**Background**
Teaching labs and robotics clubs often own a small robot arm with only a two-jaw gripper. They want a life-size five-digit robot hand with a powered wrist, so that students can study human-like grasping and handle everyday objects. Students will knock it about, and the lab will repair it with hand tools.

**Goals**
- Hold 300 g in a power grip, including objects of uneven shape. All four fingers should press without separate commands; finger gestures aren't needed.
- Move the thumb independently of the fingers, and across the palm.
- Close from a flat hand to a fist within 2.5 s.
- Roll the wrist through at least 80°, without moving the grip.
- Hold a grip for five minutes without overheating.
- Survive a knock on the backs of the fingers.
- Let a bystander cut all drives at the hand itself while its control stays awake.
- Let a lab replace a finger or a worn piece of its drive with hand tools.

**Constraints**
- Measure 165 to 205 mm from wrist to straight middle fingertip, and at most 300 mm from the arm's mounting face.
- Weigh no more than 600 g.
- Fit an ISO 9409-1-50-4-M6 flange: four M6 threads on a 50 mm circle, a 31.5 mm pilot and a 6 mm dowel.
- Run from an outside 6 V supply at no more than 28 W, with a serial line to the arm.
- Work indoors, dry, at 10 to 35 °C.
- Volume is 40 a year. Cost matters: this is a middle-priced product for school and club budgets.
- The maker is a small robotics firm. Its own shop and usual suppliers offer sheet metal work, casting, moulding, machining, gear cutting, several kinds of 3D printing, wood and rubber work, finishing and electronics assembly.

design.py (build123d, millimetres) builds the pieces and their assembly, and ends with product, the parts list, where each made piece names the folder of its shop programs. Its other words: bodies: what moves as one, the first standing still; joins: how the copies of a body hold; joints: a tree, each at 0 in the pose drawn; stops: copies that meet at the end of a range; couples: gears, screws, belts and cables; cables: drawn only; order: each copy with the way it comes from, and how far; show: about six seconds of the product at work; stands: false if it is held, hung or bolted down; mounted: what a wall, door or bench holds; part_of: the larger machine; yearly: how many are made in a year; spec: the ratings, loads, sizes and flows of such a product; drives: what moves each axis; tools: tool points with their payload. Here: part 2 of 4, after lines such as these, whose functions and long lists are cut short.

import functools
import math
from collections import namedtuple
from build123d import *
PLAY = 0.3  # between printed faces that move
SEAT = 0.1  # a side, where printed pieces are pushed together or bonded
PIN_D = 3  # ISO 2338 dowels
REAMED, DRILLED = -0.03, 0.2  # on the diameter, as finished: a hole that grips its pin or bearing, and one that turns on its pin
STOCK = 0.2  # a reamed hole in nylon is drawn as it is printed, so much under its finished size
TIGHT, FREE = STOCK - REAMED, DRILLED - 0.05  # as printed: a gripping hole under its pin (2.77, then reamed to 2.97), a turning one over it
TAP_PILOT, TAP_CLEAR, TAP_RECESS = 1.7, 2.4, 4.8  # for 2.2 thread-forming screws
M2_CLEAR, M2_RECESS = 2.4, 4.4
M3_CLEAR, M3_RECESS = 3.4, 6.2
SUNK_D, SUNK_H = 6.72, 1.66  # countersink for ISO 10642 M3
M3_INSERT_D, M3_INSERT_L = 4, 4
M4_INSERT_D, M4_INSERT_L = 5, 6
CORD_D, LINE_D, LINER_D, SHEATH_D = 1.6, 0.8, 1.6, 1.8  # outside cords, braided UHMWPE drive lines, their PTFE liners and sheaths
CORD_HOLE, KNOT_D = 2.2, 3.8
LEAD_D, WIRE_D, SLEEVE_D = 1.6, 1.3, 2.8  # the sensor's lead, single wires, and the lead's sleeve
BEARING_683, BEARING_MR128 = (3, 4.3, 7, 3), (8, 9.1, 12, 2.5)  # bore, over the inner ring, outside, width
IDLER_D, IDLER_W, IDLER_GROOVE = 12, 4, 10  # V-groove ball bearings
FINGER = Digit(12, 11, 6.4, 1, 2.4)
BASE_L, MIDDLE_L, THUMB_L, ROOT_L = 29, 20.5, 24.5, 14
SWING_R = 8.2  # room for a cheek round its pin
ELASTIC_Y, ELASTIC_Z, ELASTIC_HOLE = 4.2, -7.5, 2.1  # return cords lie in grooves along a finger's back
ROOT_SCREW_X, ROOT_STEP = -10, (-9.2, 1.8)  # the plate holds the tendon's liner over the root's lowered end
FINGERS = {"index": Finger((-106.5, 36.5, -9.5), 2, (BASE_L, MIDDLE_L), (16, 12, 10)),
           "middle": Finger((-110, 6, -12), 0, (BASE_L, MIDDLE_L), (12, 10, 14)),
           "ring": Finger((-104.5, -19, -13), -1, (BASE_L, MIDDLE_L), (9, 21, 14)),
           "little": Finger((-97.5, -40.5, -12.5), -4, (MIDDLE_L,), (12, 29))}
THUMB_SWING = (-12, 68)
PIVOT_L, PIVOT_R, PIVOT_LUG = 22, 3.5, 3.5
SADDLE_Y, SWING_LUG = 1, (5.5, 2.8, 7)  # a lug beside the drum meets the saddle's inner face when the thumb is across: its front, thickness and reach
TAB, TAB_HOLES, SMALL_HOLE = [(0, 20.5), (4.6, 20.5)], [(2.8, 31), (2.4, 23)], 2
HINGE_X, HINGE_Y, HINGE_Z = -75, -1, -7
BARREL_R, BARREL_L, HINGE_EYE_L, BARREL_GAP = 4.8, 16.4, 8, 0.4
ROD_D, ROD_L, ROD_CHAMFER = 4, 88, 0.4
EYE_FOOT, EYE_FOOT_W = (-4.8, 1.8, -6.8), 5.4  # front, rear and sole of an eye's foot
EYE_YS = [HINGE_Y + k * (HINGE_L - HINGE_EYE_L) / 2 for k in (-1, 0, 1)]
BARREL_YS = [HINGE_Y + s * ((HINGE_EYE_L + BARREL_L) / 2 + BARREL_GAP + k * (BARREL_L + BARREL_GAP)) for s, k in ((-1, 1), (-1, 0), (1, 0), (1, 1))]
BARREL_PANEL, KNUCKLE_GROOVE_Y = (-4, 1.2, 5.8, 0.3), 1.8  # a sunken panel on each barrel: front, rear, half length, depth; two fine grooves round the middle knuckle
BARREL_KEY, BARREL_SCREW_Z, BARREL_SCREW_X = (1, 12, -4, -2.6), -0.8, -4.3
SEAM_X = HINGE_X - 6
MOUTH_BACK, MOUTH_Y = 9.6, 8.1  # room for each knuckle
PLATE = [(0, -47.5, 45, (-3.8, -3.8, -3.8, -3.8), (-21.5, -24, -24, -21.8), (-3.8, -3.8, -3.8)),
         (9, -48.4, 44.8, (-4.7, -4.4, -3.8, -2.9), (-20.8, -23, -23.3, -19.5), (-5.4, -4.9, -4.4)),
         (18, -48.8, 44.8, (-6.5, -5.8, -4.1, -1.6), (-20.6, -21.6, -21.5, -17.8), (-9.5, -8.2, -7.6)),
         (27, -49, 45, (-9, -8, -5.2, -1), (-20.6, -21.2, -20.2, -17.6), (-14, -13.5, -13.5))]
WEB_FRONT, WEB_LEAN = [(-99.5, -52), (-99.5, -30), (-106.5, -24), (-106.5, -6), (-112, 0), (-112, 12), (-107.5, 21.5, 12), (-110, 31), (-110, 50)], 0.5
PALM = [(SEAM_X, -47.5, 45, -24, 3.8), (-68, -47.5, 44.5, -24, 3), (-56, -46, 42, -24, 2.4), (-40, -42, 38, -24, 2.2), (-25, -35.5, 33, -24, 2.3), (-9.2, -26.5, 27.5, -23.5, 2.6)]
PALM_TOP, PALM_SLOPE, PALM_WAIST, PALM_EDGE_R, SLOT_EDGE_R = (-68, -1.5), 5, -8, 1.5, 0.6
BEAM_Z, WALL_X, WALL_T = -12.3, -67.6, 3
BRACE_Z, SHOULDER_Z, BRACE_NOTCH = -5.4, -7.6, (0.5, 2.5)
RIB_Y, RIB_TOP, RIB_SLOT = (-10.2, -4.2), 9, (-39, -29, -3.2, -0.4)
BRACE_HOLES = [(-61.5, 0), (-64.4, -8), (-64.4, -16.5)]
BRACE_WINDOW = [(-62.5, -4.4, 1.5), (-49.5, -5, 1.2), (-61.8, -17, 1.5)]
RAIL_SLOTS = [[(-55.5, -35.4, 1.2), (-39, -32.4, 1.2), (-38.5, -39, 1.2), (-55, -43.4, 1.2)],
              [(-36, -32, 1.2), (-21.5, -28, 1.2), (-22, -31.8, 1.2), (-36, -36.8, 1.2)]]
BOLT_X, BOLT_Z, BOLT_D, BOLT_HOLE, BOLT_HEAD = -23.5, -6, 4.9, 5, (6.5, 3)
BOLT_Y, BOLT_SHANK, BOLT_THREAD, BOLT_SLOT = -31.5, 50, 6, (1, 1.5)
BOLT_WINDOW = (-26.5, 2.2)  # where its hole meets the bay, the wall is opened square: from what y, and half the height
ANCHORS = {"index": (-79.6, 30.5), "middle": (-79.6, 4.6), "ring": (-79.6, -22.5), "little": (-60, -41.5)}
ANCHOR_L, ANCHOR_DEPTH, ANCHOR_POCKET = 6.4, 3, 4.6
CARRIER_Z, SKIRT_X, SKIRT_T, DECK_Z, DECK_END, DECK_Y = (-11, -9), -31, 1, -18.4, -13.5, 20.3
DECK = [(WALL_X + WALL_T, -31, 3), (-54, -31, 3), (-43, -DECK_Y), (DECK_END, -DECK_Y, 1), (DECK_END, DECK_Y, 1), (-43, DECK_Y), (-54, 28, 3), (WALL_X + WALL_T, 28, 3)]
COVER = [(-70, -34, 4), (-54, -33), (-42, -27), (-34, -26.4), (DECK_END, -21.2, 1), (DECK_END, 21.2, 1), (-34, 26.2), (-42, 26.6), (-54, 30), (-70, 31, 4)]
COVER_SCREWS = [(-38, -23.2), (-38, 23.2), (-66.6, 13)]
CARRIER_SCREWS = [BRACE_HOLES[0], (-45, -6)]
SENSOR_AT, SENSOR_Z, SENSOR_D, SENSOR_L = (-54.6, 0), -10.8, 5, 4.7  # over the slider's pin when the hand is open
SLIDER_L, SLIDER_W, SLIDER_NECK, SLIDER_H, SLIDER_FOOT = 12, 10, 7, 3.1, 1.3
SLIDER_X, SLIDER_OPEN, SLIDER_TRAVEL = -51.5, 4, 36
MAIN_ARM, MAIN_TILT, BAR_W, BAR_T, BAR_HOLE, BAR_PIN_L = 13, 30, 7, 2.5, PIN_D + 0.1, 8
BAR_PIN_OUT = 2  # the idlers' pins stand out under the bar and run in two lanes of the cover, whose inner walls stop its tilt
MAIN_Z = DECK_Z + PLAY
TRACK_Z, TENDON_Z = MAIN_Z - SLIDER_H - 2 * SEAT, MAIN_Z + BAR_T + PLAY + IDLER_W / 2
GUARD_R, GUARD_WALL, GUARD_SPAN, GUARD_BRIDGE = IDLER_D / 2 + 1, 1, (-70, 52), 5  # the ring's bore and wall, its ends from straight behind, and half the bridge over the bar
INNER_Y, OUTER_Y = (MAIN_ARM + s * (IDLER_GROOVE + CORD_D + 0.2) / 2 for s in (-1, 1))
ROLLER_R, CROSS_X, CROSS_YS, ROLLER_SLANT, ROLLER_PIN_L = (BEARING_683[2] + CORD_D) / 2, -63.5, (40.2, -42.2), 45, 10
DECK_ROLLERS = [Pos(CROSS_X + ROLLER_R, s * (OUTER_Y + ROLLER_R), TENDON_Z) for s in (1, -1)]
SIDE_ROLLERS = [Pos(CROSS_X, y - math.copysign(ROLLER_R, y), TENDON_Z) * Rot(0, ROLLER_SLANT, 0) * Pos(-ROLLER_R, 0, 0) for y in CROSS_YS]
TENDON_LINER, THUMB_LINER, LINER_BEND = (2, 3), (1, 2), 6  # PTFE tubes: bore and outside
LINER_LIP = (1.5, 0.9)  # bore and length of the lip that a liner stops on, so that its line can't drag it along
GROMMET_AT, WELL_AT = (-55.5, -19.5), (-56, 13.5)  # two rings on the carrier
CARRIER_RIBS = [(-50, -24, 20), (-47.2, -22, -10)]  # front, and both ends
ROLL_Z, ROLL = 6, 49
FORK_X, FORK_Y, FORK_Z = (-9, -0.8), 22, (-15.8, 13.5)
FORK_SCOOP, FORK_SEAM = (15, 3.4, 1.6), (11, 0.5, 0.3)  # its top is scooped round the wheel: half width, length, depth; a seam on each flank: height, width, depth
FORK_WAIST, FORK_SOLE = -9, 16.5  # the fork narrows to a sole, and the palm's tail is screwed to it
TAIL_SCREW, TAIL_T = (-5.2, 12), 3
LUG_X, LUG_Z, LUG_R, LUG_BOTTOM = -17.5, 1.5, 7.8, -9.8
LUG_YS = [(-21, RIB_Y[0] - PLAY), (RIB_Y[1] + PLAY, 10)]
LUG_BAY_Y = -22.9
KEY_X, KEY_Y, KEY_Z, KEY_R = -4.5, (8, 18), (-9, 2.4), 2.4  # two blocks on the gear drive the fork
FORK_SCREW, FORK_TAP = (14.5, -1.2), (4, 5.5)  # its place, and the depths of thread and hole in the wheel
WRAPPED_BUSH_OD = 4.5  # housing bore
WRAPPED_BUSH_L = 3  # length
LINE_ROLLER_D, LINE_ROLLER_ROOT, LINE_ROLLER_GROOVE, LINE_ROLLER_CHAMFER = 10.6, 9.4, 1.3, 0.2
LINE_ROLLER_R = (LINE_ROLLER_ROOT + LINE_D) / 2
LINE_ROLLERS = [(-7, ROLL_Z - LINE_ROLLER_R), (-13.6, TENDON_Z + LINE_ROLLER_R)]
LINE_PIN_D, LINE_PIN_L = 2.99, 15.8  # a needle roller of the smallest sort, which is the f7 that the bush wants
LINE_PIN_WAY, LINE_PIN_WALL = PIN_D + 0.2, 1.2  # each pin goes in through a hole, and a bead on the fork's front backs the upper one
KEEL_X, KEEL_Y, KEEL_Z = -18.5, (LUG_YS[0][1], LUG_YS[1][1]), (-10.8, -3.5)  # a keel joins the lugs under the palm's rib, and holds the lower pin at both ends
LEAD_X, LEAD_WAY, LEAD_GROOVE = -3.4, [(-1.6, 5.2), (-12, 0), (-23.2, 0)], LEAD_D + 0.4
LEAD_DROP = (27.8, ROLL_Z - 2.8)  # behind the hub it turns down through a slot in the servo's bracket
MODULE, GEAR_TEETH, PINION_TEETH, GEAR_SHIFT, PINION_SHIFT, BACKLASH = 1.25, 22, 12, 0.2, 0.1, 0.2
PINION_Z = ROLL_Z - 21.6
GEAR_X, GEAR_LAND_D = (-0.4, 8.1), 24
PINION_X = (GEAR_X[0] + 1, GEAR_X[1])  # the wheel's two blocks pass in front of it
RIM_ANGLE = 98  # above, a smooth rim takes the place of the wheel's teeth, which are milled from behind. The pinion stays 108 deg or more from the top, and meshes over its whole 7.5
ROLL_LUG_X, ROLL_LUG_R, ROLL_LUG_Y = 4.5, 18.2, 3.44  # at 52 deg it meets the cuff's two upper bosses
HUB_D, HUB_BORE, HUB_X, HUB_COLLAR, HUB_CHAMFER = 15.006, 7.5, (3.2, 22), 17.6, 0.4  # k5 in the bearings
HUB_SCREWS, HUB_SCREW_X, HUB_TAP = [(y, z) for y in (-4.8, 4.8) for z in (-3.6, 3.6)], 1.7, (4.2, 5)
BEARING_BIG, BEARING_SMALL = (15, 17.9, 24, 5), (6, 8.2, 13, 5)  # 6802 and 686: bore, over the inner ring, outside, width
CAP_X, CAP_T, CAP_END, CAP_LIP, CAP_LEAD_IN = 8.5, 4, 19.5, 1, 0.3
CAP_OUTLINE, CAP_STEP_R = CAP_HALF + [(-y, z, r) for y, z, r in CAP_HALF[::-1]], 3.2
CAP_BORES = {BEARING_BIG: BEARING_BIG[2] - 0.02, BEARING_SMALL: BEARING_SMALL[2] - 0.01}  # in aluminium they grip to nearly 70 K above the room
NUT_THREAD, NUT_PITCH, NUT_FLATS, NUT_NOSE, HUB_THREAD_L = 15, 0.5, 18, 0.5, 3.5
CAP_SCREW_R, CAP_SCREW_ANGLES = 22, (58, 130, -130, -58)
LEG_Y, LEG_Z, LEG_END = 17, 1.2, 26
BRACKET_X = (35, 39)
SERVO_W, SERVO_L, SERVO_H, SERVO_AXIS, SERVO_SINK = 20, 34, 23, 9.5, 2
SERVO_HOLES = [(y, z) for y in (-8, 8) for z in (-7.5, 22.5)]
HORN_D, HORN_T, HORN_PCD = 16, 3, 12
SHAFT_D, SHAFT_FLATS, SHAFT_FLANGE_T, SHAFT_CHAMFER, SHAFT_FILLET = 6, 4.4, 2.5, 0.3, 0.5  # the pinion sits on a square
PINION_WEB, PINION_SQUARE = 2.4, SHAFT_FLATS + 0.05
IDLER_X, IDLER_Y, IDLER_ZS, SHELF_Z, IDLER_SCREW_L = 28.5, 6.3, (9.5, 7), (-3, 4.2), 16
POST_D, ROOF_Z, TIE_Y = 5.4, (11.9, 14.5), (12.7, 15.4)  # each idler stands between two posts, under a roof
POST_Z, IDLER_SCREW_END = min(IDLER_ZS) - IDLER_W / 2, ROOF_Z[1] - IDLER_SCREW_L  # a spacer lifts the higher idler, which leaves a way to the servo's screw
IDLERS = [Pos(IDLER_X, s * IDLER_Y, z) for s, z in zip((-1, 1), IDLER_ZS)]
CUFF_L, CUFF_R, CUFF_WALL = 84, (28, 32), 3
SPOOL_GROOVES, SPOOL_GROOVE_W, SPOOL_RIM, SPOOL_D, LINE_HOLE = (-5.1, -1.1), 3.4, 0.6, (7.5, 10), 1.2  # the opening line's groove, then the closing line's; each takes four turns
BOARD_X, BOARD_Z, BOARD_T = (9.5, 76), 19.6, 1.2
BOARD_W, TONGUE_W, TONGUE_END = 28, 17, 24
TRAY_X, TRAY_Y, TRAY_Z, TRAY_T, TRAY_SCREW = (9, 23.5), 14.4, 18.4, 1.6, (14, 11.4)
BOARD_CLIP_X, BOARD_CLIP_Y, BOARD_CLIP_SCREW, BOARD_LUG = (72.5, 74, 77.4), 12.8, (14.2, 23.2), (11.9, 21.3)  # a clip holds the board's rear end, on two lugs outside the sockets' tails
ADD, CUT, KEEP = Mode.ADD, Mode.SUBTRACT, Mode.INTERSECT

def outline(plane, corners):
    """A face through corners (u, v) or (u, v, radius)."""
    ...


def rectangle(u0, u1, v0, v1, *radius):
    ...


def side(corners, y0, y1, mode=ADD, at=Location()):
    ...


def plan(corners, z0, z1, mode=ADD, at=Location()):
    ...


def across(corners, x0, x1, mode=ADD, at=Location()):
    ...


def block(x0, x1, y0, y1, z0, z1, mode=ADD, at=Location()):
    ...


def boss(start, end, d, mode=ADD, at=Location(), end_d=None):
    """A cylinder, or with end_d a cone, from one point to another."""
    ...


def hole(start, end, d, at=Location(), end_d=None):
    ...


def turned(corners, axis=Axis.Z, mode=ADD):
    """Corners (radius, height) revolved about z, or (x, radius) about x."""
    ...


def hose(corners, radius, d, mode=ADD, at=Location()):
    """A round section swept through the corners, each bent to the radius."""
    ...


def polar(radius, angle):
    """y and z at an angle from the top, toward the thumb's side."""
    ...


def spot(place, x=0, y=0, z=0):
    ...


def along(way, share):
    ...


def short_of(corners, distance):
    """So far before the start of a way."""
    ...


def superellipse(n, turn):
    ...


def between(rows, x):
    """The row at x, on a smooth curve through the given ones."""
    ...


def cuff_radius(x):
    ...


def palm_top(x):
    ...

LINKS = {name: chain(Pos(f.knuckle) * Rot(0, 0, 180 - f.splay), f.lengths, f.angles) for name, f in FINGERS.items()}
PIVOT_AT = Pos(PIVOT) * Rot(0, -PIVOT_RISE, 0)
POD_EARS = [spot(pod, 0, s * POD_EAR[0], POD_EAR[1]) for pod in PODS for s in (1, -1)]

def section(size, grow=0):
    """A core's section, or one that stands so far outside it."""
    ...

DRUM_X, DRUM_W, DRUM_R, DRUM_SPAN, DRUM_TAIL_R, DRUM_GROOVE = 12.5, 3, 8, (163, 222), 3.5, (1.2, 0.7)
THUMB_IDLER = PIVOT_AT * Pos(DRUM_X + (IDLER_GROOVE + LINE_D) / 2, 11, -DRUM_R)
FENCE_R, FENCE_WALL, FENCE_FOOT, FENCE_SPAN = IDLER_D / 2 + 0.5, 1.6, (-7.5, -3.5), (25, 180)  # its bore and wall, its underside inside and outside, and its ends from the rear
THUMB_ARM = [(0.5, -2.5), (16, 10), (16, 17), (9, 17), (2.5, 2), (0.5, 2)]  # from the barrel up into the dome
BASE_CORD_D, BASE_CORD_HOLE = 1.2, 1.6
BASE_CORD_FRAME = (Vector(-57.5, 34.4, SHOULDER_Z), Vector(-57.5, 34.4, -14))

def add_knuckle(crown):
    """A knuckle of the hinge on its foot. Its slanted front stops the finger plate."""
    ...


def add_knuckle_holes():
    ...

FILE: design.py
def make_hinge_knuckle():
    """In the middle of the hinge, where no tendon passes."""
    with BuildPart() as knuckle:
        add_knuckle([])
        for y in (-KNUCKLE_GROOVE_Y, KNUCKLE_GROOVE_Y):
            side(rectangle(-2 * BARREL_R, 2 * BARREL_R, 1, 2 * BARREL_R), y - 0.3, y + 0.3, CUT)
            boss((0, y - 0.3, 0), (0, y + 0.3, 0), 2 * BARREL_R - 0.8)
        add_knuckle_holes()
    return knuckle.part


EYE_SCREW_X = HINGE_X + sum(EYE_FOOT[:2]) / 2 - 1.2
EYE_SCREW_Z = HINGE_Z + EYE_FOOT[2] - 2.1


def rod(d, length):
    """The end at the origin goes in last, and is knurled to bite in the nylon"""
    with BuildPart() as bar:
        Cylinder(d / 2, length, align=(Align.CENTER, Align.CENTER, Align.MIN))
        chamfer(bar.edges().filter_by(GeomType.CIRCLE), ROD_CHAMFER)
    return bar.part


def make_hinge_rod():
    return rod(ROD_D, ROD_L)


def make_pivot_pin():
    return rod(PIN_D, PIVOT_L)


# Finger plate
def plate_section(ahead, near, far, tops, backs, valleys):
    """A hood over each finger, valleys between them, and a round back."""
    ys = sorted(finger.knuckle[1] for finger in FINGERS.values())
    top = [(y + s * 4.5, z - ahead / 80) for y, z in zip(ys, tops) for s in (-1, 1)] + [((a + b) / 2, z) for a, b, z in zip(ys, ys[1:], valleys)]
    back = [(ys[3] + 4.2, backs[3] + 1.8 - ahead / 18), *zip(ys[::-1], backs[::-1]), (ys[0] - 4.2, backs[0] + 2 - ahead / 16)]
    far_side, near_side = ([(y - s * 1, high - 1.1 - ahead / 60), (y, high - 3.5), (y - s * 0.5, low + 6)] for s, y, high, low in ((1, far, tops[3], backs[3]), (-1, near, tops[0], backs[0])))
    return [(SEAM_X - ahead, y, z) for y, z in sorted(top) + far_side + back + near_side[::-1]]


def plate_skin():
    first, steps = plate_section(*PLATE[0]), [0]
    for a, b in zip(first, first[1:] + first[:1]):
        steps.append(steps[-1] + math.dist(a, b))
    return Solid.make_loft([Wire([Edge.make_spline(plate_section(*row), periodic=True, parameters=steps)]) for row in PLATE])


ROOT_SCREW_Z = -FINGER.height / 2 - SEAT - 1.6


def plate_way(name):
    """The corners of an inner tendon's liner, from the seam to the finger's root"""
    root, end = LINKS[name][0], ROOT_STEP[0] - 2 * SEAT
    y, skew = (INNER_Y, 0) if name == "middle" else (-INNER_Y, -1.1)
    return [Vector(SEAM_X, y, TENDON_Z), Vector(SEAM_X - 3.6, y, TENDON_Z), spot(root, end - 2.6, skew, 4.7), spot(root, end, 0, 5.3)]


def make_finger_plate():
    deep, wide, low, high = BARREL_KEY
    with BuildPart() as plate:
        add(plate_skin())
        extrude(outline(Plane.XY.offset(-27), [(0, 50), (0, -52), *WEB_FRONT]), amount=35, dir=Vector(WEB_LEAN, 0, 1).normalized(), mode=KEEP)
        for name, (root, *_) in LINKS.items():
            y0, y1 = -MOUTH_Y - 5 * (name == "index"), MOUTH_Y + 5 * (name == "little")
            side([(-MOUTH_BACK - 1, 12), (-SWING_R, 3), (-SWING_R, -2.5), (-7, -5.4), (-3.5, -7.8), (-3.5, -14), (30, -14), (30, 12)], y0, y1, CUT, root)
            across(section(FINGER, SEAT), ROOT_STEP[0] - 2 * SEAT, 0, CUT, root)
            across([*section(FINGER, SEAT)[:2], (FINGER.width / 2 + SEAT, ROOT_STEP[1] + SEAT), (-FINGER.width / 2 - SEAT, ROOT_STEP[1] + SEAT)], -ROOT_L, 0, CUT, root)
            hole((ROOT_SCREW_X, 0, -20), (ROOT_SCREW_X, 0, ROOT_SCREW_Z), TAP_RECESS, root)
            hole((ROOT_SCREW_X, 0, -20), (ROOT_SCREW_X, 0, 0), TAP_CLEAR, root)
        for name in ("middle", "ring"):
            *way, last, end = plate_way(name)
            hose([*way, last, along((last, end), 1.4)], LINER_BEND, TENDON_LINER[1], CUT)
        for y in BARREL_YS:
            block(SEAM_X - deep - SEAT, SEAM_X, y - wide / 2 - SEAT, y + wide / 2 + SEAT, HINGE_Z + low - SEAT, HINGE_Z + high + SEAT, CUT)
            hole((SEAM_X, y, HINGE_Z + BARREL_SCREW_Z), (SEAM_X - 5.6, y, HINGE_Z + BARREL_SCREW_Z), TAP_PILOT)
    return plate.part


# Palm frame and back cover, cut from one hull
@functools.cache
def hull():
    rings = []
    for x, y0, y1, back, n in PALM:
        top, r, mid, half = palm_top(x), PALM_EDGE_R, (y0 + y1) / 2, (y1 - y0) / 2
        bevel = r * (1 - math.sqrt(0.5))
        bilge = [(x, mid + half * u, PALM_WAIST + (PALM_WAIST - back) * v) for u, v in (superellipse(n, t) for t in range(180, 361, 15))]
        rings.append(Wire([Edge.make_line((x, y1 - r, top), (x, y0 + r, top)),
                           Edge.make_three_point_arc((x, y0 + r, top), (x, y0 + bevel, top - bevel), (x, y0, top - r)),
                           Edge.make_line((x, y0, top - r), bilge[0]),
                           Edge.make_spline(bilge, [(0, 0, s * math.dist(*bilge[:2])) for s in (-1, 1)], parameters=list(range(len(bilge))), scale=False),
                           Edge.make_line(bilge[-1], (x, y1, top - r)),
                           Edge.make_three_point_arc((x, y1, top - r), (x, y1 - bevel, top - bevel), (x, y1 - r, top))]))
    return Solid.make_loft(rings)


def palm_back(x, y, off):
    """The point so far outside the hull's back."""
    _, y0, y1, back, n = between(PALM, x)
    half, deep, u = (y1 - y0) / 2, PALM_WAIST - back, (2 * y - y0 - y1) / (y1 - y0)
    v = (1 - abs(u) ** n) ** (1 / n)
    return Vector(x, y, PALM_WAIST - deep * v) + Vector(0, math.copysign(abs(u) ** (n - 1), u) / half, -v ** (n - 1) / deep).normalized() * off


def anchor(x, y):
    """A return cord's slanting hole, from outside the back to the pocket for its knot."""
    return palm_back(x, y, 0.4), palm_back(x + ANCHOR_L, y, -ANCHOR_DEPTH)


def shrunk(corners, by):
    """The deck's or the cover's outline, drawn in by so much."""
    return offset(outline(Plane.XY, corners), -by, mode=Mode.PRIVATE).face()


# The fingers' opening line leaves the slider's track round a bend. Its sheath stops in a hollow screw, which takes up the slack of both lines
TRACK_X, LINE_Z, RETURN_R = SLIDER_X - SLIDER_OPEN - SLIDER_L / 2, TRACK_Z + 0.7, 3.2
ADJUSTER_AT, ADJUSTER_BOSS = Pos(TRACK_X - RETURN_R, -4.5, LINE_Z) * Rot(105, 0, 0), (7, 14)
ADJUSTER_THREAD, ADJUSTER_HEAD, ADJUSTER_OUT, ADJUSTER_SOCKET = 11, (5.6, 4), 2.5, (2, 3)
THIN_NUT = (5.5, 1.5)  # ISO 4035 M3
LEAD_ENTRY = ((LEAD_X, *LEAD_WAY[-1]), (-14, -22.4, -4.1))  # the sensor's lead passes between frame and fork
COVER_SCREW_Z, SIDE_PIN_END = DECK_Z - 1.3, 3.6


def make_palm_frame():
    rear, wall = PALM[-1][0], WALL_X + WALL_T
    with BuildPart() as frame:
        add(hull())
        side([(SEAM_X, -30), (rear, -30), (rear, PALM_WAIST), (rear - 1, -1, 14), (rear - 3.6, palm_top(rear) + 0.5, 3), (WALL_X, palm_top(WALL_X) + 0.5, 2.5),
              (WALL_X, BEAM_Z, 3), (SEAM_X, BEAM_Z)], -60, 60, KEEP)
        # The tail, which is screwed under the fork, so that the palm can't rock on its bolt
        with BuildPart():
            across([(-22.4, FORK_Z[0]), (-21, -18.4, 6), (-13, -22.2, 10), (13, -22.2, 10), (21, -18.4, 6), (22.4, FORK_Z[0])], rear, FORK_X[1] - 0.4)
            plan([(rear, -23), (FORK_X[1] - 0.4, -FORK_SOLE, 2), (FORK_X[1] - 0.4, FORK_SOLE, 2), (rear, 23)], -30, 0, KEEP)
        for s in (1, -1):
            x, y = TAIL_SCREW[0], s * TAIL_SCREW[1]
            hole((x, y, -30), (x, y, FORK_Z[0] - TAIL_T), M3_RECESS)
            hole((x, y, -30), (x, y, FORK_Z[0]), M3_CLEAR)
        # The bay between rail and brace, and the one between brace and thumb
        plan([(wall, -44.6, 1.5), (-59.5, -44), (-58, -33.5, 1), (-26, -26, 1), (-25.5, LUG_BAY_Y), (0, LUG_BAY_Y), (0, RIB_Y[0]),
              (-48.5, RIB_Y[0], 10), (-62.6, -23.5, 2), (wall, -30)], CARRIER_Z[0], 10, CUT)
        plan([(wall, 60), (wall, 10), (-63.3, 5, 4), (-50, RIB_Y[1], 22), (0, RIB_Y[1]), (0, 60)], SHOULDER_Z, 10, CUT)
        block(WALL_X - 1, wall + 1, 12, 60, SHOULDER_Z, 10, CUT)
        block(WALL_X - 1, wall + WALL_T, 5, 13, BRACE_Z + 2, 10, CUT)
        block(WALL_X - 1, WALL_X + 1, *BRACE_NOTCH, BRACE_Z + 1, 10, CUT)
        plan([(wall, -34), (-56, -41, 2), (-38, -37, 2), (-27, -31, 2), (-27, 27), (-54, 30), (wall, 30, 3)], CARRIER_Z[1], BRACE_Z, CUT)
        block(-30, 0, RIB_Y[1], LUG_YS[1][1] + PLAY, CARRIER_Z[0], 10, CUT)
        # The thumb's saddle: two lugs, and a web that stops the base at both ends of its swing
        (y0, z0), (y1, z1) = THUMB_ARM[:2]
        across([(SADDLE_Y, -13), (13, -13), (13, -2), (9, 1.2), (SADDLE_Y, 1.2)], 0, PIVOT_L, at=PIVOT_AT)
        across([(y0, z0), (y1, z1), (0, z1)], PIVOT_LUG, PIVOT_L - PIVOT_LUG, CUT, PIVOT_AT * Rot(THUMB_SWING[0], 0, 0))
        hole((PIVOT_LUG, 0, 0), (PIVOT_L - PIVOT_LUG, 0, 0), 2 * (PIVOT_R + PLAY), PIVOT_AT)
        for x in (0, PIVOT_L - PIVOT_LUG):
            boss((x, 0, 0), (x + PIVOT_LUG, 0, 0), 2 * PIVOT_R, at=PIVOT_AT)
        side([(PIVOT_L - PIVOT_LUG, 0), (PIVOT_L, 0), (PIVOT_L, -3.6), (PIVOT_L + 4, -7), (PIVOT_L + 4, -15), (PIVOT_L - PIVOT_LUG, -15)], -0.1, 4.6, at=PIVOT_AT)
        hole((DRUM_X - DRUM_W / 2 - PLAY, 0, 0), (DRUM_X + DRUM_W / 2 + PLAY, 0, 0), 2 * (DRUM_R + DRUM_GROOVE[1]), PIVOT_AT)
        block(DRUM_X - 1, DRUM_X + 1, 0, 14, -DRUM_R - 1, 2, CUT, PIVOT_AT)
        (start, end), (foot, brim), out = FENCE_SPAN, FENCE_FOOT, FENCE_R + FENCE_WALL
        revolve(THUMB_IDLER * outline(Plane.XZ.rotated((0, 0, start)), [(1, foot), (out, brim), (out, IDLER_W / 2), (1, IDLER_W / 2)]), Axis.Z.located(THUMB_IDLER), end - start)
        hole((0, 0, -IDLER_W / 2 - 0.4), (0, 0, 12), 2 * FENCE_R, THUMB_IDLER)
        boss((0, 0, -6), (0, 0, -IDLER_W / 2), POST_D + 0.2, at=THUMB_IDLER)
        hole((0, 0, -IDLER_W / 2 - M3_INSERT_L - 1), (0, 0, 0), M3_INSERT_D, THUMB_IDLER)
        plan(DECK, -30, CARRIER_Z[1] + SEAT, CUT)
        relief = [(DECK_END - 2, DECK_Y), (DECK_END + 0.5, DECK_Y), (rear, MAIN_ARM + BAR_W / 2 + 0.5)]  # room for the bar to tilt at the end of its stroke
        plan(relief + [(x, -y) for x, y in relief[::-1]], DECK_Z, CARRIER_Z[1], CUT)
        block(DECK_END - 2, rear, -DECK_Y, DECK_Y, FORK_Z[0], CARRIER_Z[1], CUT)
        # The rib rises between the lugs
        side([(-50, BRACE_Z), (SKIRT_X - 0.5, BRACE_Z), (SKIRT_X + 0.6, LUG_BOTTOM), (rear, LUG_BOTTOM), (rear, 3), (-14, RIB_TOP + 0.5, 5), (-23, RIB_TOP + 0.5, 8),
              (-40, palm_top(-40), 25), (-50, palm_top(-50) - 0.05)], *RIB_Y)
        side([(KEEL_X - PLAY, LUG_BOTTOM), (rear, LUG_BOTTOM), (rear, KEEL_Z[1] + PLAY), (KEEL_X - PLAY, KEEL_Z[1] + PLAY, 2)], *RIB_Y, CUT)  # room for the fork's keel
        plan([(-49, RIB_Y[0] + 0.8), (-49, RIB_Y[0] - 1), (-29, -16, 1), (-29, RIB_Y[0] + 0.8)], BRACE_Z - 1.6, BRACE_Z + 0.4)  # a ledge stiffens it
        side(rectangle(*RIB_SLOT, 1.3), RIB_Y[0] - 1, RIB_Y[1] + 1, CUT)
        plan(BRACE_WINDOW, BRACE_Z, 10, CUT)
        for x, y in BRACE_HOLES[1:]:
            hole((x, y, BRACE_Z), (x, y, 10), SMALL_HOLE)
        for (x, y), top in zip(CARRIER_SCREWS, (10, BRACE_Z + 5)):
            hole((x, y, BRACE_Z), (x, y, top), TAP_PILOT)
        for slot in RAIL_SLOTS:
            plan(slot, BRACE_Z + 1 if slot is RAIL_SLOTS[1] else BRACE_Z, 10, CUT)
        # The wrist bolt
        block(-30, BOLT_X + BOLT_HOLE / 2, LUG_YS[1][1], BOLT_Y + BOLT_SHANK - 2, CARRIER_Z[0], BOLT_Z, CUT)  # the floor is open under it
        block(-30, BOLT_X, BOLT_WINDOW[0], LUG_BAY_Y, BOLT_Z - BOLT_WINDOW[1], BOLT_Z + BOLT_WINDOW[1], CUT)
        boss((BOLT_X, BOLT_Y + BOLT_SHANK - 2, BOLT_Z - 0.6), (BOLT_X, BOLT_Y + BOLT_SHANK + 10, BOLT_Z - 0.6), 9)
        block(SKIRT_X, DECK_END, -DECK_Y, DECK_Y, DECK_Z, LUG_BOTTOM, CUT)
        hole((BOLT_X, -50, BOLT_Z), (BOLT_X, BOLT_Y, BOLT_Z), BOLT_HEAD[0] + PLAY)
        hole((BOLT_X, BOLT_Y, BOLT_Z), (BOLT_X, 40, BOLT_Z), BOLT_HOLE - STOCK)
        hole((BOLT_X, BOLT_Y + BOLT_SHANK, BOLT_Z), (BOLT_X, 40, BOLT_Z), M4_INSERT_D)
        hole(*BASE_CORD_FRAME, BASE_CORD_HOLE)
        hole(BASE_CORD_FRAME[1], along(BASE_CORD_FRAME, 3), KNOT_D)
        hole((-1, 0, 0), (PIVOT_L + 1, 0, 0), PIN_D - TIGHT, PIVOT_AT)
        # Seats of the hinge's eyes
        for y in EYE_YS:
            block(HINGE_X + EYE_FOOT[0] - SEAT, HINGE_X + EYE_FOOT[1] + SEAT, y - EYE_FOOT_W / 2 - SEAT, y + EYE_FOOT_W / 2 + SEAT, HINGE_Z + EYE_FOOT[2], 0, CUT)
            hole((EYE_SCREW_X, y, -30), (EYE_SCREW_X, y, EYE_SCREW_Z), TAP_RECESS)
            hole((EYE_SCREW_X, y, -30), (EYE_SCREW_X, y, BEAM_Z), TAP_CLEAR)
        # The inner tendons run straight under the hinge. Each slanting roller goes in from the front, and its pin from the hand's back
        way, half = CORD_HOLE / 2 + 0.2, BEARING_683[3] / 2 + PLAY
        for s, place in zip((1, -1), SIDE_ROLLERS):
            across(rectangle(s * INNER_Y - 2, s * INNER_Y + 2, TENDON_Z - way, TENDON_Z + way, 1.2), SEAM_X, wall + 1, CUT)
            block(HINGE_X, WALL_X, s * INNER_Y - 2, s * INNER_Y + 2, TENDON_Z, HINGE_Z, CUT)
            boss((0, 0, 0), (0, 0, SIDE_PIN_END), 6, at=place)
            plan([(-9, -s * (ROLLER_R - 0.5)), (ROLLER_R + way, -s * (ROLLER_R - 0.5)), (ROLLER_R + way, s * (ROLLER_R + way), ROLLER_R + way - 0.1), (-9, s * (ROLLER_R + way))], -half, half, CUT, place)
            hole(spot(place, ROLLER_R), (CROSS_X, s * OUTER_Y, TENDON_Z), 2 * way)
            hole((0, 0, -20), (0, 0, SIDE_PIN_END + 1), PIN_D - TIGHT, place)
            hole((0, 0, -20), (0, 0, SIDE_PIN_END - ROLLER_PIN_L), PIN_D + 0.4, place)
        for x, y in ANCHORS.values():
            hole(along(anchor(x, y), -0.4), anchor(x, y)[1], ELASTIC_HOLE)
            hole(palm_back(x + ANCHOR_L, y, 1), palm_back(x + ANCHOR_L, y, -ANCHOR_POCKET), KNOT_D)
        hole(*LEAD_ENTRY, 2.6)
        # The back cover's rebate
        plan(COVER, -30, DECK_Z, CUT)
        for x, y in COVER_SCREWS:
            hole((x, y, DECK_Z), (x, y, DECK_Z + 5.9), TAP_PILOT)
        # Rounded edges round the slots, the brace's window and the near bay
        top = frame.faces().filter_by(GeomType.BSPLINE).sort_by_distance((WALL_X + WALL_T / 2, -30, palm_top(WALL_X)))[0]
        bay = [e for e in top.outer_wire().edges() if wall - 0.5 < e.center().X < -25 and -44.5 < e.center().Y < RIB_Y[0] - PLAY and e.length < 40]
        fillet([*bay, *(e for wire in top.inner_wires() if wire.length > 20 for e in wire.edges())], SLOT_EDGE_R)
    return frame.part


def make_back_cover():
    """The slider goes into its T-slot from behind, and the frame then shuts it in."""
    seam, foot, neck, (boss_d, boss_l), x = shrunk(COVER, 2 * SEAT), SLIDER_W / 2 + PLAY, SLIDER_NECK / 2 + 0.15, ADJUSTER_BOSS, ADJUSTER_AT.position.X
    with BuildPart() as cover:
        add(hull())
        boss((0, 0, 0), (0, 0, boss_l), boss_d, at=ADJUSTER_AT)
        extrude(Pos(0, 0, DECK_Z) * seam, amount=15, dir=(0, 0, -1), mode=KEEP)
        block(TRACK_X, 0, -foot, foot, TRACK_Z, TRACK_Z + SLIDER_FOOT + PLAY, CUT)
        block(TRACK_X, 0, -neck, neck, TRACK_Z, 0, CUT)
        inner, outer = MAIN_ARM * math.cos(math.radians(MAIN_TILT)) - PIN_D / 2, MAIN_ARM + PIN_D / 2 + 2 * PLAY
        for s in (1, -1):  # the lanes for the bar's pins
            block(TRACK_X, 0, s * inner, s * outer, MAIN_Z - BAR_PIN_OUT - PLAY, 0, CUT)
        y = ADJUSTER_AT.position.Y - 0.5
        plan([(TRACK_X + 1, 0.7), (x - 0.7, 0.7, RETURN_R + 0.7), (x - 0.7, y), (x + 0.7, y), (x + 0.7, -0.7, RETURN_R - 0.7), (TRACK_X + 1, -0.7)], LINE_Z - 0.7, 0, CUT)
        hole((0, 0, 0), (0, 0, boss_l), 2, ADJUSTER_AT)
        hole((0, 0, 3.5), (0, 0, boss_l), M3_CLEAR, ADJUSTER_AT)
        hole((0, 0, boss_l - M3_INSERT_L - 0.5), (0, 0, boss_l), M3_INSERT_D, ADJUSTER_AT)
        hole((0, 0, boss_l), (0, 0, 40), boss_d + 0.4, ADJUSTER_AT)
        for place in DECK_ROLLERS:  # a post under each upright roller steadies its pin and keeps the tendon on it
            u, v, _ = place.position
            boss((u, v, DECK_Z), (u, v, TENDON_Z - BEARING_683[3] / 2 - PLAY), BEARING_683[2] + 1.4)
            hole((u, v, DECK_Z + 1), (u, v, TENDON_Z), PIN_D + PLAY)
        for u, v in COVER_SCREWS:
            hole((u, v, -30), (u, v, COVER_SCREW_Z), TAP_RECESS)
            hole((u, v, -30), (u, v, 0), TAP_CLEAR)
    return cover.part


ADJUSTER_PROFILE = [(1.2, -ADJUSTER_THREAD), (1.5, 0.3 - ADJUSTER_THREAD), (1.5, 0), (ADJUSTER_HEAD[0] / 2, 0), (ADJUSTER_HEAD[0] / 2, ADJUSTER_HEAD[1])]

def make_adjuster():
    """A hollow M3 screw with a knurled head. A thin nut locks it."""
    (_, high), (d, deep) = ADJUSTER_HEAD, ADJUSTER_SOCKET
    with BuildPart() as screw:
        turned([(LINE_HOLE / 2, -ADJUSTER_THREAD), *ADJUSTER_PROFILE, (d / 2, high), (d / 2, high - deep), (LINE_HOLE / 2, high - deep)])
    return screw.part


CARRIER_SCREW_Z, DECK_PIN_TOP, GROMMET_H = BRACE_Z - 2.1, -6.9, 2.9


def make_carrier():
    """It roofs the balance over its whole stroke."""
    (low, top), (wx, wy), (gx, gy), (sx, sy) = CARRIER_Z, WELL_AT, GROMMET_AT, SENSOR_AT
    edge = shrunk(DECK, 2 * SEAT)
    with BuildPart() as carrier:
        extrude(Pos(0, 0, low) * edge, amount=top - low, dir=(0, 0, 1))
        block(SKIRT_X, 0, -40, 40, low + SKIRT_T, top, CUT)  # it runs on under the fork's lugs
        plan(rectangle(KEEL_X - 1.4, 0, KEEL_Y[0] - PLAY, KEEL_Y[1] + PLAY, 1), low, top, CUT)
        for x, y in CARRIER_SCREWS:
            boss((x, y, top), (x, y, BRACE_Z), 6)
            boss((x, y, top), (x, y, top + 1.6), 6.1)
            hole((x, y, low), (x, y, CARRIER_SCREW_Z), TAP_RECESS - 0.2)
            hole((x, y, low), (x, y, BRACE_Z), TAP_CLEAR)
        for x, y0, y1 in CARRIER_RIBS:
            block(x, x + 1.5, y0, y1, top, top + 0.8)
        boss((sx, sy, top), (sx, sy, SENSOR_Z + SENSOR_L - 1.1), 6.9)
        hole((sx, sy, low), (sx, sy, 0), SENSOR_D + SEAT)
        block(sx - 1, sx + 1, sy - 4, sy, top, 0, CUT)
        boss((gx, gy, top), (gx, gy, top + GROMMET_H), 9.5)  # the sleeve of the sensor's lead ends in this ring
        hole((gx, gy, top + 2.1), (gx, gy, 0), 7.4)
        boss((gx, gy, top), (gx, gy, top + GROMMET_H), 5.8)
        hole((gx, gy, top), (gx, gy, 0), SLEEVE_D + 2 * SEAT)
        hole((gx, gy, top + 0.9), (gx, gy + 5, top + 0.9), LEAD_D + SEAT)
        boss((wx, wy, top), (wx, wy, top + 1.6), 12.5)
        hole((wx, wy, top + 1.6), (wx, wy, top + 1), 10.6)
        hole((wx, wy, top + 1), (wx, wy, top - 1), 8.4, end_d=6)
        plan([(wx + 4, wy - 3.2), (-42, 7.7), (-42, 12.2), (wx + 5, wy + 1.2)], top, top + 1.6)
        for place in DECK_ROLLERS:
            x, y, _ = place.position
            boss((x, y, top), (x, y, DECK_PIN_TOP), 6.4)
            boss((x, y, TENDON_Z + BEARING_683[3] / 2), (x, y, low), BEARING_683[1])
            hole((x, y, TENDON_Z), (x, y, 0), PIN_D - TIGHT)
    return carrier.part


SLIDER_R, SLIDER_POCKET, SLIDER_SLOT, SLIDER_KNOT_X = 1, (5.4, 1), 1.5, -4.4
SLIDER_PIN_HEAD, SLIDER_PIN_L, SLIDER_PIN_GROOVE, SLIDER_PIN_CHAMFER = (5, 0.8), 8.8, (2.4, 1.1), 0.3
SLIDER_PIN_Z = TRACK_Z + SEAT + SLIDER_POCKET[1] - SEAT  # under its head
SLIDER_GROOVE_Z = TENDON_Z - SLIDER_PIN_Z - SLIDER_PIN_GROOVE[1] / 2


def make_slider():
    """The main bar's pin turns in it. The opening line comes along its sole and is knotted on top."""
    (pocket_d, pocket_h), x = SLIDER_POCKET, SLIDER_L / 2
    with BuildPart() as slider:
        plan(rectangle(-x, x, -SLIDER_W / 2, SLIDER_W / 2, SLIDER_R), 0, SLIDER_FOOT)
        block(-x, x, -SLIDER_NECK / 2, SLIDER_NECK / 2, 0, SLIDER_H)
        hole((0, 0, 0), (0, 0, SLIDER_H), BAR_HOLE)
        hole((0, 0, 0), (0, 0, pocket_h), pocket_d)
        hole((SLIDER_KNOT_X, 0, 0), (SLIDER_KNOT_X, 0, SLIDER_H), LINE_HOLE)
        block(-x, 0, -SLIDER_SLOT / 2, SLIDER_SLOT / 2, 0, pocket_h, CUT)
    return slider.part


def make_slider_pin():
    """Its head holds the bar on the slider. The closing line's eye lies in its groove, level with the tendons, so that nothing tips."""
    (head, high), (d, w), r, c, z = SLIDER_PIN_HEAD, SLIDER_PIN_GROOVE, PIN_D / 2, SLIDER_PIN_CHAMFER, SLIDER_GROOVE_Z
    with BuildPart() as pin:
        turned([(0, -high), (head / 2, -high), (head / 2, 0), (r, 0), (r, z), (d / 2, z), (d / 2, z + w), (r, z + w), (r, SLIDER_PIN_L - c), (r - c, SLIDER_PIN_L), (0, SLIDER_PIN_L)])
    return pin.part


def make_main_bar():
    with BuildPart() as bar:
        with BuildSketch():
            SlotCenterToCenter(2 * MAIN_ARM, BAR_W, rotation=90)
            with GridLocations(0, MAIN_ARM, 1, 3):
                Circle((PIN_D + REAMED) / 2, mode=CUT)
        extrude(amount=BAR_T)
    return bar.part


def make_tendon_guard():
    low, top, (start, end), half = PLAY - SEAT, BAR_T + PLAY + IDLER_W, GUARD_SPAN, BAR_W / 2 + SEAT + 1.3
    with BuildPart() as guard:
        revolve(outline(Plane.XZ.rotated((0, 0, start)), [(1, low), (GUARD_R + GUARD_WALL, low), (GUARD_R + GUARD_WALL, top), (GUARD_R, top), (GUARD_R, BAR_T), (1, BAR_T)])
                .moved(Pos(0, MAIN_ARM)), Axis((0, MAIN_ARM, 0), (0, 0, 1)), end - start)
        boss((0, MAIN_ARM, low), (0, MAIN_ARM, BAR_T), IDLER_D)
        block(-half, half, 0, MAIN_ARM, low, BAR_T)
        block(-half, half, 0, GUARD_BRIDGE, low, BAR_T + 1.2)
        mirror(about=Plane.XZ)
        with BuildSketch():
            SlotCenterToCenter(2 * MAIN_ARM, BAR_W + 2 * SEAT, rotation=90)
        extrude(amount=BAR_T, mode=CUT)
        hole((0, 0, 0), (0, 0, top), PIN_D + 2 * PLAY)
    return guard.part


# Wrist
# Radius and height, from the tip to the head
BOLT_PROFILE = [(1.5, -BOLT_SHANK - BOLT_THREAD), (2, 0.5 - BOLT_SHANK - BOLT_THREAD), (2, 1.4 - BOLT_SHANK), (BOLT_D / 2, 1.9 - BOLT_SHANK), (BOLT_D / 2, 0), (BOLT_HEAD[0] / 2, 0),
                (BOLT_HEAD[0] / 2, BOLT_HEAD[1] - 0.4), (BOLT_HEAD[0] / 2 - 0.4, BOLT_HEAD[1])]


def make_wrist_bolt():
    (head_d, head_h), (slot_w, slot_h) = BOLT_HEAD, BOLT_SLOT
    with BuildPart() as bolt:
        turned([(0, BOLT_PROFILE[0][1]), *BOLT_PROFILE, (0, head_h)])
        block(-head_d, head_d, -slot_w / 2, slot_w / 2, head_h - slot_h, head_h, CUT)
    return bolt.part


PLUG_X, PLUG_Y, PLUG_Z, PLUG_BAY_X = (-15.8, -12.8), (-22.7, -17.9), (1.8, 5.8), -20.5  # the sensor's lead has a plug in the near lug
FORK_LINER = [(FORK_X[1] - LINER_LIP[1], 2.6, 7.4), (-11, 4.8, 4.4), (-15.2, LUG_YS[1][1] + 1, 2)]  # it leads the thumb's closing line out under the dome's swing


def add_lead_groove(x0, x1, drop=0):
    """The sensor lead's groove, in a piece whose origin lies so far above the cuff's axis."""
    with BuildSketch(Plane.YZ.offset(x0), mode=Mode.PRIVATE) as groove:
        with BuildLine():
            FilletPolyline(*((y, z - drop) for y, z in [(0, ROLL_Z), *LEAD_WAY[1:]]), radius=4 * LEAD_D)
        trace(line_width=LEAD_GROOVE)
    extrude(groove.sketch, amount=x1 - x0, dir=(1, 0, 0), mode=CUT)


def make_wrist_fork():
    (front, rear), (low, top), (y, z), (tail_x, tail_y) = FORK_X, FORK_Z, FORK_SCREW, TAIL_SCREW
    (x1, z1), (x2, z2), slot, room, pin = *LINE_ROLLERS, WRAPPED_BUSH_L / 2 + PLAY, LINE_ROLLER_R + LINE_D / 2 + PLAY, LINE_PIN_L / 2
    with BuildPart() as fork:
        across([(-FORK_Y, top, 1), (-FORK_Y, FORK_WAIST, 4), (-FORK_SOLE, low, 1), (FORK_SOLE, low, 1), (FORK_Y, FORK_WAIST, 4), (FORK_Y, top, 1)], front, rear)
        chamfer(fork.faces().sort_by(Axis.X)[0].edges(), 0.6)
        (half, long, deep), (seam_z, seam_w, seam_deep) = FORK_SCOOP, FORK_SEAM
        plan([(rear, -half - long), (rear - long, -half, 8), (rear - long, half, 8), (rear, half + long)], top - deep, top, CUT)
        for s in (1, -1):
            block(front, rear, s * (FORK_Y - seam_deep), s * FORK_Y, seam_z, seam_z + seam_w, CUT)
        for (y0, y1), neck in zip(LUG_YS, (1.5, 8.4)):
            boss((LUG_X, y0, LUG_Z), (LUG_X, y1, LUG_Z), 2 * LUG_R)
            side([(BOLT_X - 4.8, LUG_BOTTOM, 3), (front + 1, LUG_BOTTOM), (front + 1, neck), (LUG_X, neck), (-24, 0), (BOLT_X - 4.8, -3.5, 3)], y0, y1)
        side([(KEEL_X, KEEL_Z[0]), (front + 1, KEEL_Z[0]), (front + 1, KEEL_Z[1]), (KEEL_X, KEEL_Z[1], 2)], *KEEL_Y)
        boss((x1, pin, z1), (x1, FORK_Y, z1), LINE_PIN_WAY + 2 * LINE_PIN_WALL)
        hole((BOLT_X, -30, BOLT_Z), (BOLT_X, 30, BOLT_Z), BOLT_HOLE - STOCK)
        for s in (1, -1):
            across(rectangle(s * (KEY_Y[0] - SEAT), s * (KEY_Y[1] + SEAT), ROLL_Z + KEY_Z[0] - SEAT, ROLL_Z + KEY_Z[1] + SEAT, KEY_R + SEAT), KEY_X, rear, CUT)
            hole((front, s * y, ROLL_Z + z), (rear, s * y, ROLL_Z + z), M3_CLEAR)
            hole((front, s * y, ROLL_Z + z), (-31, s * y, ROLL_Z + z), M3_RECESS)
            hole((tail_x, s * tail_y, low), (tail_x, s * tail_y, low + M3_INSERT_L + 2), M3_INSERT_D)
        side([(PLUG_BAY_X, PLUG_Z[0] - SEAT), (PLUG_X[1] + SEAT, PLUG_Z[0] - SEAT), (PLUG_X[1] + SEAT, PLUG_Z[1] + SEAT), (PLUG_BAY_X, PLUG_Z[1] + SEAT, 2.5)], -FORK_Y, -y - 1, CUT)
        # The upper roller goes in from behind, the lower one from below, and both pins from the far side
        side([(rear, z1 - room), (rear, z1 + room), (x1 - room, z1 + room, room), (x1 - room, z2 + room), (x2 - room, z2 + room, 4.8), (x2 - room, low),
              (x2 + room, low), (x2 + room, z1 - room)], -slot, slot, CUT)
        for x, z in LINE_ROLLERS:
            hole((x, -pin - 2, z), (x, pin, z), PIN_D - TIGHT)
            hole((x, pin, z), (x, FORK_Y, z), LINE_PIN_WAY)
        add_lead_groove(LEAD_X - LEAD_GROOVE / 2, rear)
        plan([(LEAD_X, 6 - FORK_Y), (LEAD_X, -FORK_Y), (front, -FORK_Y), (front, 0.6 - FORK_Y)], -1.6 * LEAD_GROOVE, LEAD_GROOVE / 2, CUT)  # the groove opens forward, for the lead's bend
        hose(FORK_LINER, LINER_BEND, THUMB_LINER[1], CUT)
        hole(short_of(FORK_LINER, -0.5), short_of(FORK_LINER, 2), LINER_LIP[0])
    return fork.part


def make_line_roller():
    r, root, bore, half, w, c = LINE_ROLLER_D / 2, LINE_ROLLER_ROOT / 2, WRAPPED_BUSH_OD / 2, WRAPPED_BUSH_L / 2, LINE_ROLLER_GROOVE / 2, LINE_ROLLER_CHAMFER
    upper = [(root, w), (r, w), (r, half), (bore + c, half), (bore, half - c)]
    with BuildPart() as roller:
        turned(upper + [(u, -v) for u, v in upper[::-1]])
    return roller.part


def make_liner(corners, bore, outside):
    with BuildPart() as liner:
        hose(corners, LINER_BEND, outside)
        hose(corners, LINER_BEND, bore, CUT)
    return liner.part


def add_teeth(teeth, shift, start, x0, x1):
    """An involute spur gear about x; start: the angle of the first tooth from the top."""
    angle, r = math.radians(20), MODULE * teeth / 2
    base, tip, root = r * math.cos(angle), r + MODULE * (1 + shift), r - MODULE * (1.25 - shift)
    involute = lambda a: math.tan(a) - a
    half = lambda q: math.degrees((MODULE * (math.pi / 2 + 2 * shift * math.tan(angle)) - BACKLASH / 2) / (2 * r) + involute(angle) - involute(math.acos(min(base / q, 1))))
    radii = [max(base, root) + (tip - max(base, root)) * (k / 4) ** 1.5 for k in range(5)]
    at = lambda q, a: (x0, *polar(q, a))
    edges = []
    for k in range(teeth):
        mid, pitch = start + 360 * k / teeth, 360 / teeth
        rise, fall = ([at(q, mid + s * half(q)) for q in radii] for s in (-1, 1))
        edges += [Edge.make_line(at(root, mid - half(root)), rise[0]), Edge.make_spline(rise), Edge.make_three_point_arc(rise[-1], at(tip, mid), fall[-1]),
                  Edge.make_spline(fall[::-1]), Edge.make_line(fall[0], at(root, mid + half(root))),
                  Edge.make_three_point_arc(at(root, mid + half(root)), at(root, mid + pitch / 2), at(root, mid + pitch - half(root)))]
    extrude(Face(Wire(edges)), amount=x1 - x0, dir=(1, 0, 0))


def make_wrist_gear():
    (y, z), (front, rear), tip = FORK_SCREW, GEAR_X, MODULE * (GEAR_TEETH / 2 + 1 + GEAR_SHIFT)
    with BuildPart() as gear:
        add_teeth(GEAR_TEETH, GEAR_SHIFT, 0, front, rear)
        revolve(outline(Plane.XZ.rotated((RIM_ANGLE, 0, 0)), rectangle(front, rear, HUB_COLLAR / 2, tip + SEAT)), Axis.X, -2 * RIM_ANGLE)
        across(rectangle(-ROLL_LUG_Y, ROLL_LUG_Y, tip - 2, ROLL_LUG_R), ROLL_LUG_X, rear)
        boss((FORK_X[1], 0, 0), (front, 0, 0), GEAR_LAND_D)  # the fork is drawn against this land
        for s in (1, -1):
            across(rectangle(s * KEY_Y[0], s * KEY_Y[1], *KEY_Z, KEY_R), KEY_X, front)
            for d, depth in zip((3, 2.5), FORK_TAP):
                hole((KEY_X, s * y, z), (KEY_X + depth, s * y, z), d)
        add_lead_groove(KEY_X, LEAD_X + LEAD_GROOVE / 2, ROLL_Z)
        hole((HUB_X[0], 0, 0), (rear, 0, 0), HUB_COLLAR + 2 * SEAT)
        hole((FORK_X[1], 0, 0), (rear, 0, 0), HUB_BORE)
        hole((FORK_X[1], 0, 0), (FORK_X[1] + 0.6, 0, 0), HUB_BORE + 1.2, end_d=HUB_BORE)
        for u, v in HUB_SCREWS:
            hole((FORK_X[1], u, v), (HUB_SCREW_X, u, v), M2_RECESS + 0.4)
            hole((FORK_X[1], u, v), (rear, u, v), M2_CLEAR)
    return gear.part


def make_wrist_hub():
    """Screwed into the gear; the closing lines and the sensor's lead run through it."""
    (front, rear), r, bore, collar, c = HUB_X, HUB_D / 2, HUB_BORE / 2, HUB_COLLAR / 2, HUB_CHAMFER
    with BuildPart() as hub:
        turned([(front + c, bore), (front, bore + c), (front, collar - c), (front + c, collar), (CAP_X, collar), (CAP_X, r),
                (rear - c, r), (rear, r - c), (rear, bore + c), (rear - c, bore)], Axis.X)
        for y, z in HUB_SCREWS:
            for d, depth in zip((2, 1.6), HUB_TAP):
                hole((front, y, z), (front + depth, y, z), d)
    return hub.part


NUT_T = HUB_X[1] - CAP_END


def make_bearing_nut():
    """Its nose bears on the inner ring alone."""
    with BuildPart() as nut:
        add_hexagon(NUT_FLATS, NUT_NOSE, NUT_T, ADD)
        boss((0, 0, 0), (0, 0, NUT_NOSE), HUB_COLLAR)
        hole((0, 0, 0), (0, 0, NUT_T), NUT_THREAD)
    return nut.part


def make_wrist_pinion():
    (front, rear), half = PINION_X, PINION_SQUARE / 2
    with BuildPart() as pinion:
        add_teeth(PINION_TEETH, PINION_SHIFT, 180 / PINION_TEETH, front, rear)
        across(rectangle(-half, half, -half, half), front, rear, CUT)
        hole((front, 0, 0), (front + SUNK_H, 0, 0), SUNK_D, end_d=M3_CLEAR)
    return pinion.part


SHAFT_END = BRACKET_X[1] - HORN_T  # the horn's face
SHAFT_L, SHAFT_FLAT_L, SHAFT_TAP = SHAFT_END - PINION_X[0] - PINION_WEB, PINION_X[1] - PINION_X[0] - PINION_WEB, (7, 9)


def make_pinion_shaft():
    r, flange = SHAFT_D / 2, HORN_D / 2
    with BuildPart() as shaft:
        turned([(0, 0), (flange - SHAFT_CHAMFER, 0), (flange, SHAFT_CHAMFER), (flange, SHAFT_FLANGE_T), (r, SHAFT_FLANGE_T, SHAFT_FILLET),
                (r, SHAFT_L - SHAFT_CHAMFER), (r - SHAFT_CHAMFER, SHAFT_L), (0, SHAFT_L)])
        for angle in range(0, 360, 90):
            block(-r, r, SHAFT_FLATS / 2, SHAFT_D, SHAFT_L - SHAFT_FLAT_L, SHAFT_L, CUT, Rot(0, 0, angle))
        hole((0, 0, SHAFT_L), (0, 0, SHAFT_L - SHAFT_TAP[0]), 3)
        hole((0, 0, SHAFT_L), (0, 0, SHAFT_L - SHAFT_TAP[1]), 2.5)
        with PolarLocations(HORN_PCD / 2, 4, 45):
            Cylinder(M2_CLEAR / 2, 2 * SHAFT_FLANGE_T, mode=CUT)
    return shaft.part


CAP_SCREWS = [polar(CAP_SCREW_R, a) for a in CAP_SCREW_ANGLES]
CAP_SEATS = [(CAP_X, 1, ROLL_Z, BEARING_BIG), (CAP_X, 1, PINION_Z, BEARING_SMALL), (CAP_END, -1, ROLL_Z, BEARING_BIG)]  # face, way in, height, bearing
LEG_TAP, TRAY_TAP = (6.5, 8), (4.2, 5)  # depths of thread and hole


def make_bearing_cap():
    tray_x, tray_y = TRAY_SCREW
    with BuildPart() as cap:
        across(CAP_OUTLINE, CAP_X, CAP_END)
        for x, way, z, bearing in CAP_SEATS:
            (outside, wide), bore = bearing[2:], CAP_BORES[bearing]
            hole((CAP_X, 0, z), (CAP_END, 0, z), outside - 2 * CAP_LIP)
            hole((x, 0, z), (x + way * wide, 0, z), bore)
            hole((x, 0, z), (x + way * CAP_LEAD_IN, 0, z), bore + 2 * CAP_LEAD_IN, end_d=bore)
        for y, z in CAP_SCREWS:  # each screw's head lies in a step at a corner
            u, v = y - math.copysign(CAP_STEP_R, y), z - math.copysign(CAP_STEP_R, z)
            across([(u, v, CAP_STEP_R), (2 * y, v), (2 * y, 2 * z), (u, 2 * z)], CAP_X + CAP_T, CAP_END, CUT)
            hole((CAP_X, y, z), (CAP_END, y, z), M3_CLEAR)
        for s in (1, -1):
            for d, depth in zip((3, 2.5), LEG_TAP):
                hole((CAP_END, s * LEG_Y, LEG_Z), (CAP_END - depth, s * LEG_Y, LEG_Z), d)
            for d, depth in zip((2, 1.6), TRAY_TAP):
                hole((tray_x, s * tray_y, TRAY_Z), (tray_x, s * tray_y, TRAY_Z - depth), d)
    return cap.part


def make_servo_bracket():
    (front, rear), start = BRACKET_X, HUB_X[1] + 1
    with BuildPart() as bracket:
        across([(-11, -26), (11, -26), (13.4, -9), (13.4, ROOF_Z[1]), (-13.4, ROOF_Z[1]), (-13.4, -9)], front, rear)
        for ear in POD_EARS:
            boss((front, ear.Y, ear.Z), (rear, ear.Y, ear.Z), 7.4)
        for s in (1, -1):  # webs to the lower ears
            ear = max(POD_EARS, key=lambda p: s * p.Y)
            across([(s * 12, ear.Z - 6.5), (ear.Y, ear.Z - 3.6), (ear.Y, ear.Z + 3.6), (s * 12, ear.Z + 6.5)], front, rear)
        boss((front, 0, 0), (rear, 0, 0), 2 * (cuff_radius(front) - CUFF_WALL - PLAY), KEEP)
        for heights in (SHELF_Z, ROOF_Z):
            block(start, front, -13.4, 13.4, *heights)
        for s in (1, -1):
            boss((CAP_END, s * LEG_Y, LEG_Z), (LEG_END, s * LEG_Y, LEG_Z), 7.4)
            block(CAP_END, LEG_END, s * 13.6, s * LEG_Y, LEG_Z, 10.6)  # it bears on the cap above the lines' pull
            block(start, LEG_END, s * TIE_Y[0], s * TIE_Y[1], SHELF_Z[0], ROOF_Z[1])
            hole((CAP_END, s * LEG_Y, LEG_Z), (LEG_END, s * LEG_Y, LEG_Z), M3_CLEAR)
        for place in IDLERS:
            x, y, z = place.position
            boss((x, y, SHELF_Z[1]), (x, y, POST_Z), POST_D)
            boss((x, y, z + IDLER_W / 2 + SEAT), (x, y, ROOF_Z[1]), POST_D)
            hole((x, y, SHELF_Z[0]), (x, y, ROOF_Z[1]), M3_CLEAR)
            hole((x, y, ROOF_Z[1]), (x, y, ROOF_Z[1] - SUNK_H), SUNK_D, end_d=M3_CLEAR)
            hole((x, y, SHELF_Z[0]), (x, y, IDLER_SCREW_END + M3_INSERT_L + 0.1), M3_INSERT_D)
        plan(rectangle(start - 2, LEAD_DROP[0] + LEAD_GROOVE, -LEAD_GROOVE / 2 - SEAT, LEAD_GROOVE / 2 + SEAT, 1), *SHELF_Z, CUT)
        hole((front - 2, 0, PINION_Z), (rear, 0, PINION_Z), HORN_D + 0.8)
        for u, v in SERVO_HOLES:
            hole((front, u, PINION_Z + v), (rear, u, PINION_Z + v), M2_CLEAR)
            if v > 0:
                hole((front - 1, u, PINION_Z + v), (front + SERVO_SINK, u, PINION_Z + v), M2_RECESS)
        for ear in POD_EARS:
            hole((front - 1, ear.Y, ear.Z), (rear, ear.Y, ear.Z), M3_INSERT_D)
    return bracket.part


def make_board_tray():
    (front, rear), half, top = TRAY_X, TONGUE_W / 2 + 0.15, BOARD_Z + BOARD_T + 0.15
    with BuildPart() as tray:
        for s in (1, -1):
            block(front, rear, s * (half - 1.4), s * TRAY_Y, TRAY_Z, TRAY_Z + TRAY_T)
            for x0, x1 in ((front, front + 2.4), (TRAY_SCREW[0] + 2.8, rear)):  # lips over the board's tongue
                block(x0, x1, s * (half - 1.2), s * (half + 1.6), TRAY_Z, top + 1)
            hole((TRAY_SCREW[0], s * TRAY_SCREW[1], TRAY_Z), (TRAY_SCREW[0], s * TRAY_SCREW[1], top), M2_CLEAR)
        block(CAP_END + 1.6, rear, -TRAY_Y, TRAY_Y, TRAY_Z - 1.2, BOARD_Z)
        block(BOARD_X[0] - SEAT, rear, -half, half, BOARD_Z, top, CUT)
    return tray.part


def make_board_clip():
    (front, face, rear), (y, z), top = BOARD_CLIP_X, BOARD_CLIP_SCREW, BOARD_Z + BOARD_T + 0.15
    with BuildPart() as clip:
        block(face + 0.4, rear, -BOARD_CLIP_Y, BOARD_CLIP_Y, BOARD_Z - 1.4, BOARD_Z + 2)
        block(front, face, -y, y, top, z + 1)
        block(front, rear, 3 - y, y - 3, top, top + 2)
        for s in (1, -1):
            boss((front, s * y, z), (face, s * y, z), 4.4)
            hole((front, s * y, z), (face, s * y, z), TAP_CLEAR)
        block(front, BOARD_X[1] + SEAT, -BOARD_W, BOARD_W, BOARD_Z, top, CUT)
        for s in (1, -1):
            block(face, rear, s * (y - 3), s * BOARD_W, BOARD_Z, z, CUT)
    return clip.part


BOARD_OUTLINE = [(BOARD_X[0], -TONGUE_W / 2, 1), (TONGUE_END, -TONGUE_W / 2, 1), (TONGUE_END, -BOARD_W / 2, 1), (BOARD_X[1], -BOARD_W / 2, 1),
                 (BOARD_X[1], BOARD_W / 2, 1), (TONGUE_END, BOARD_W / 2, 1), (TONGUE_END, TONGUE_W / 2, 1), (BOARD_X[0], TONGUE_W / 2, 1)]
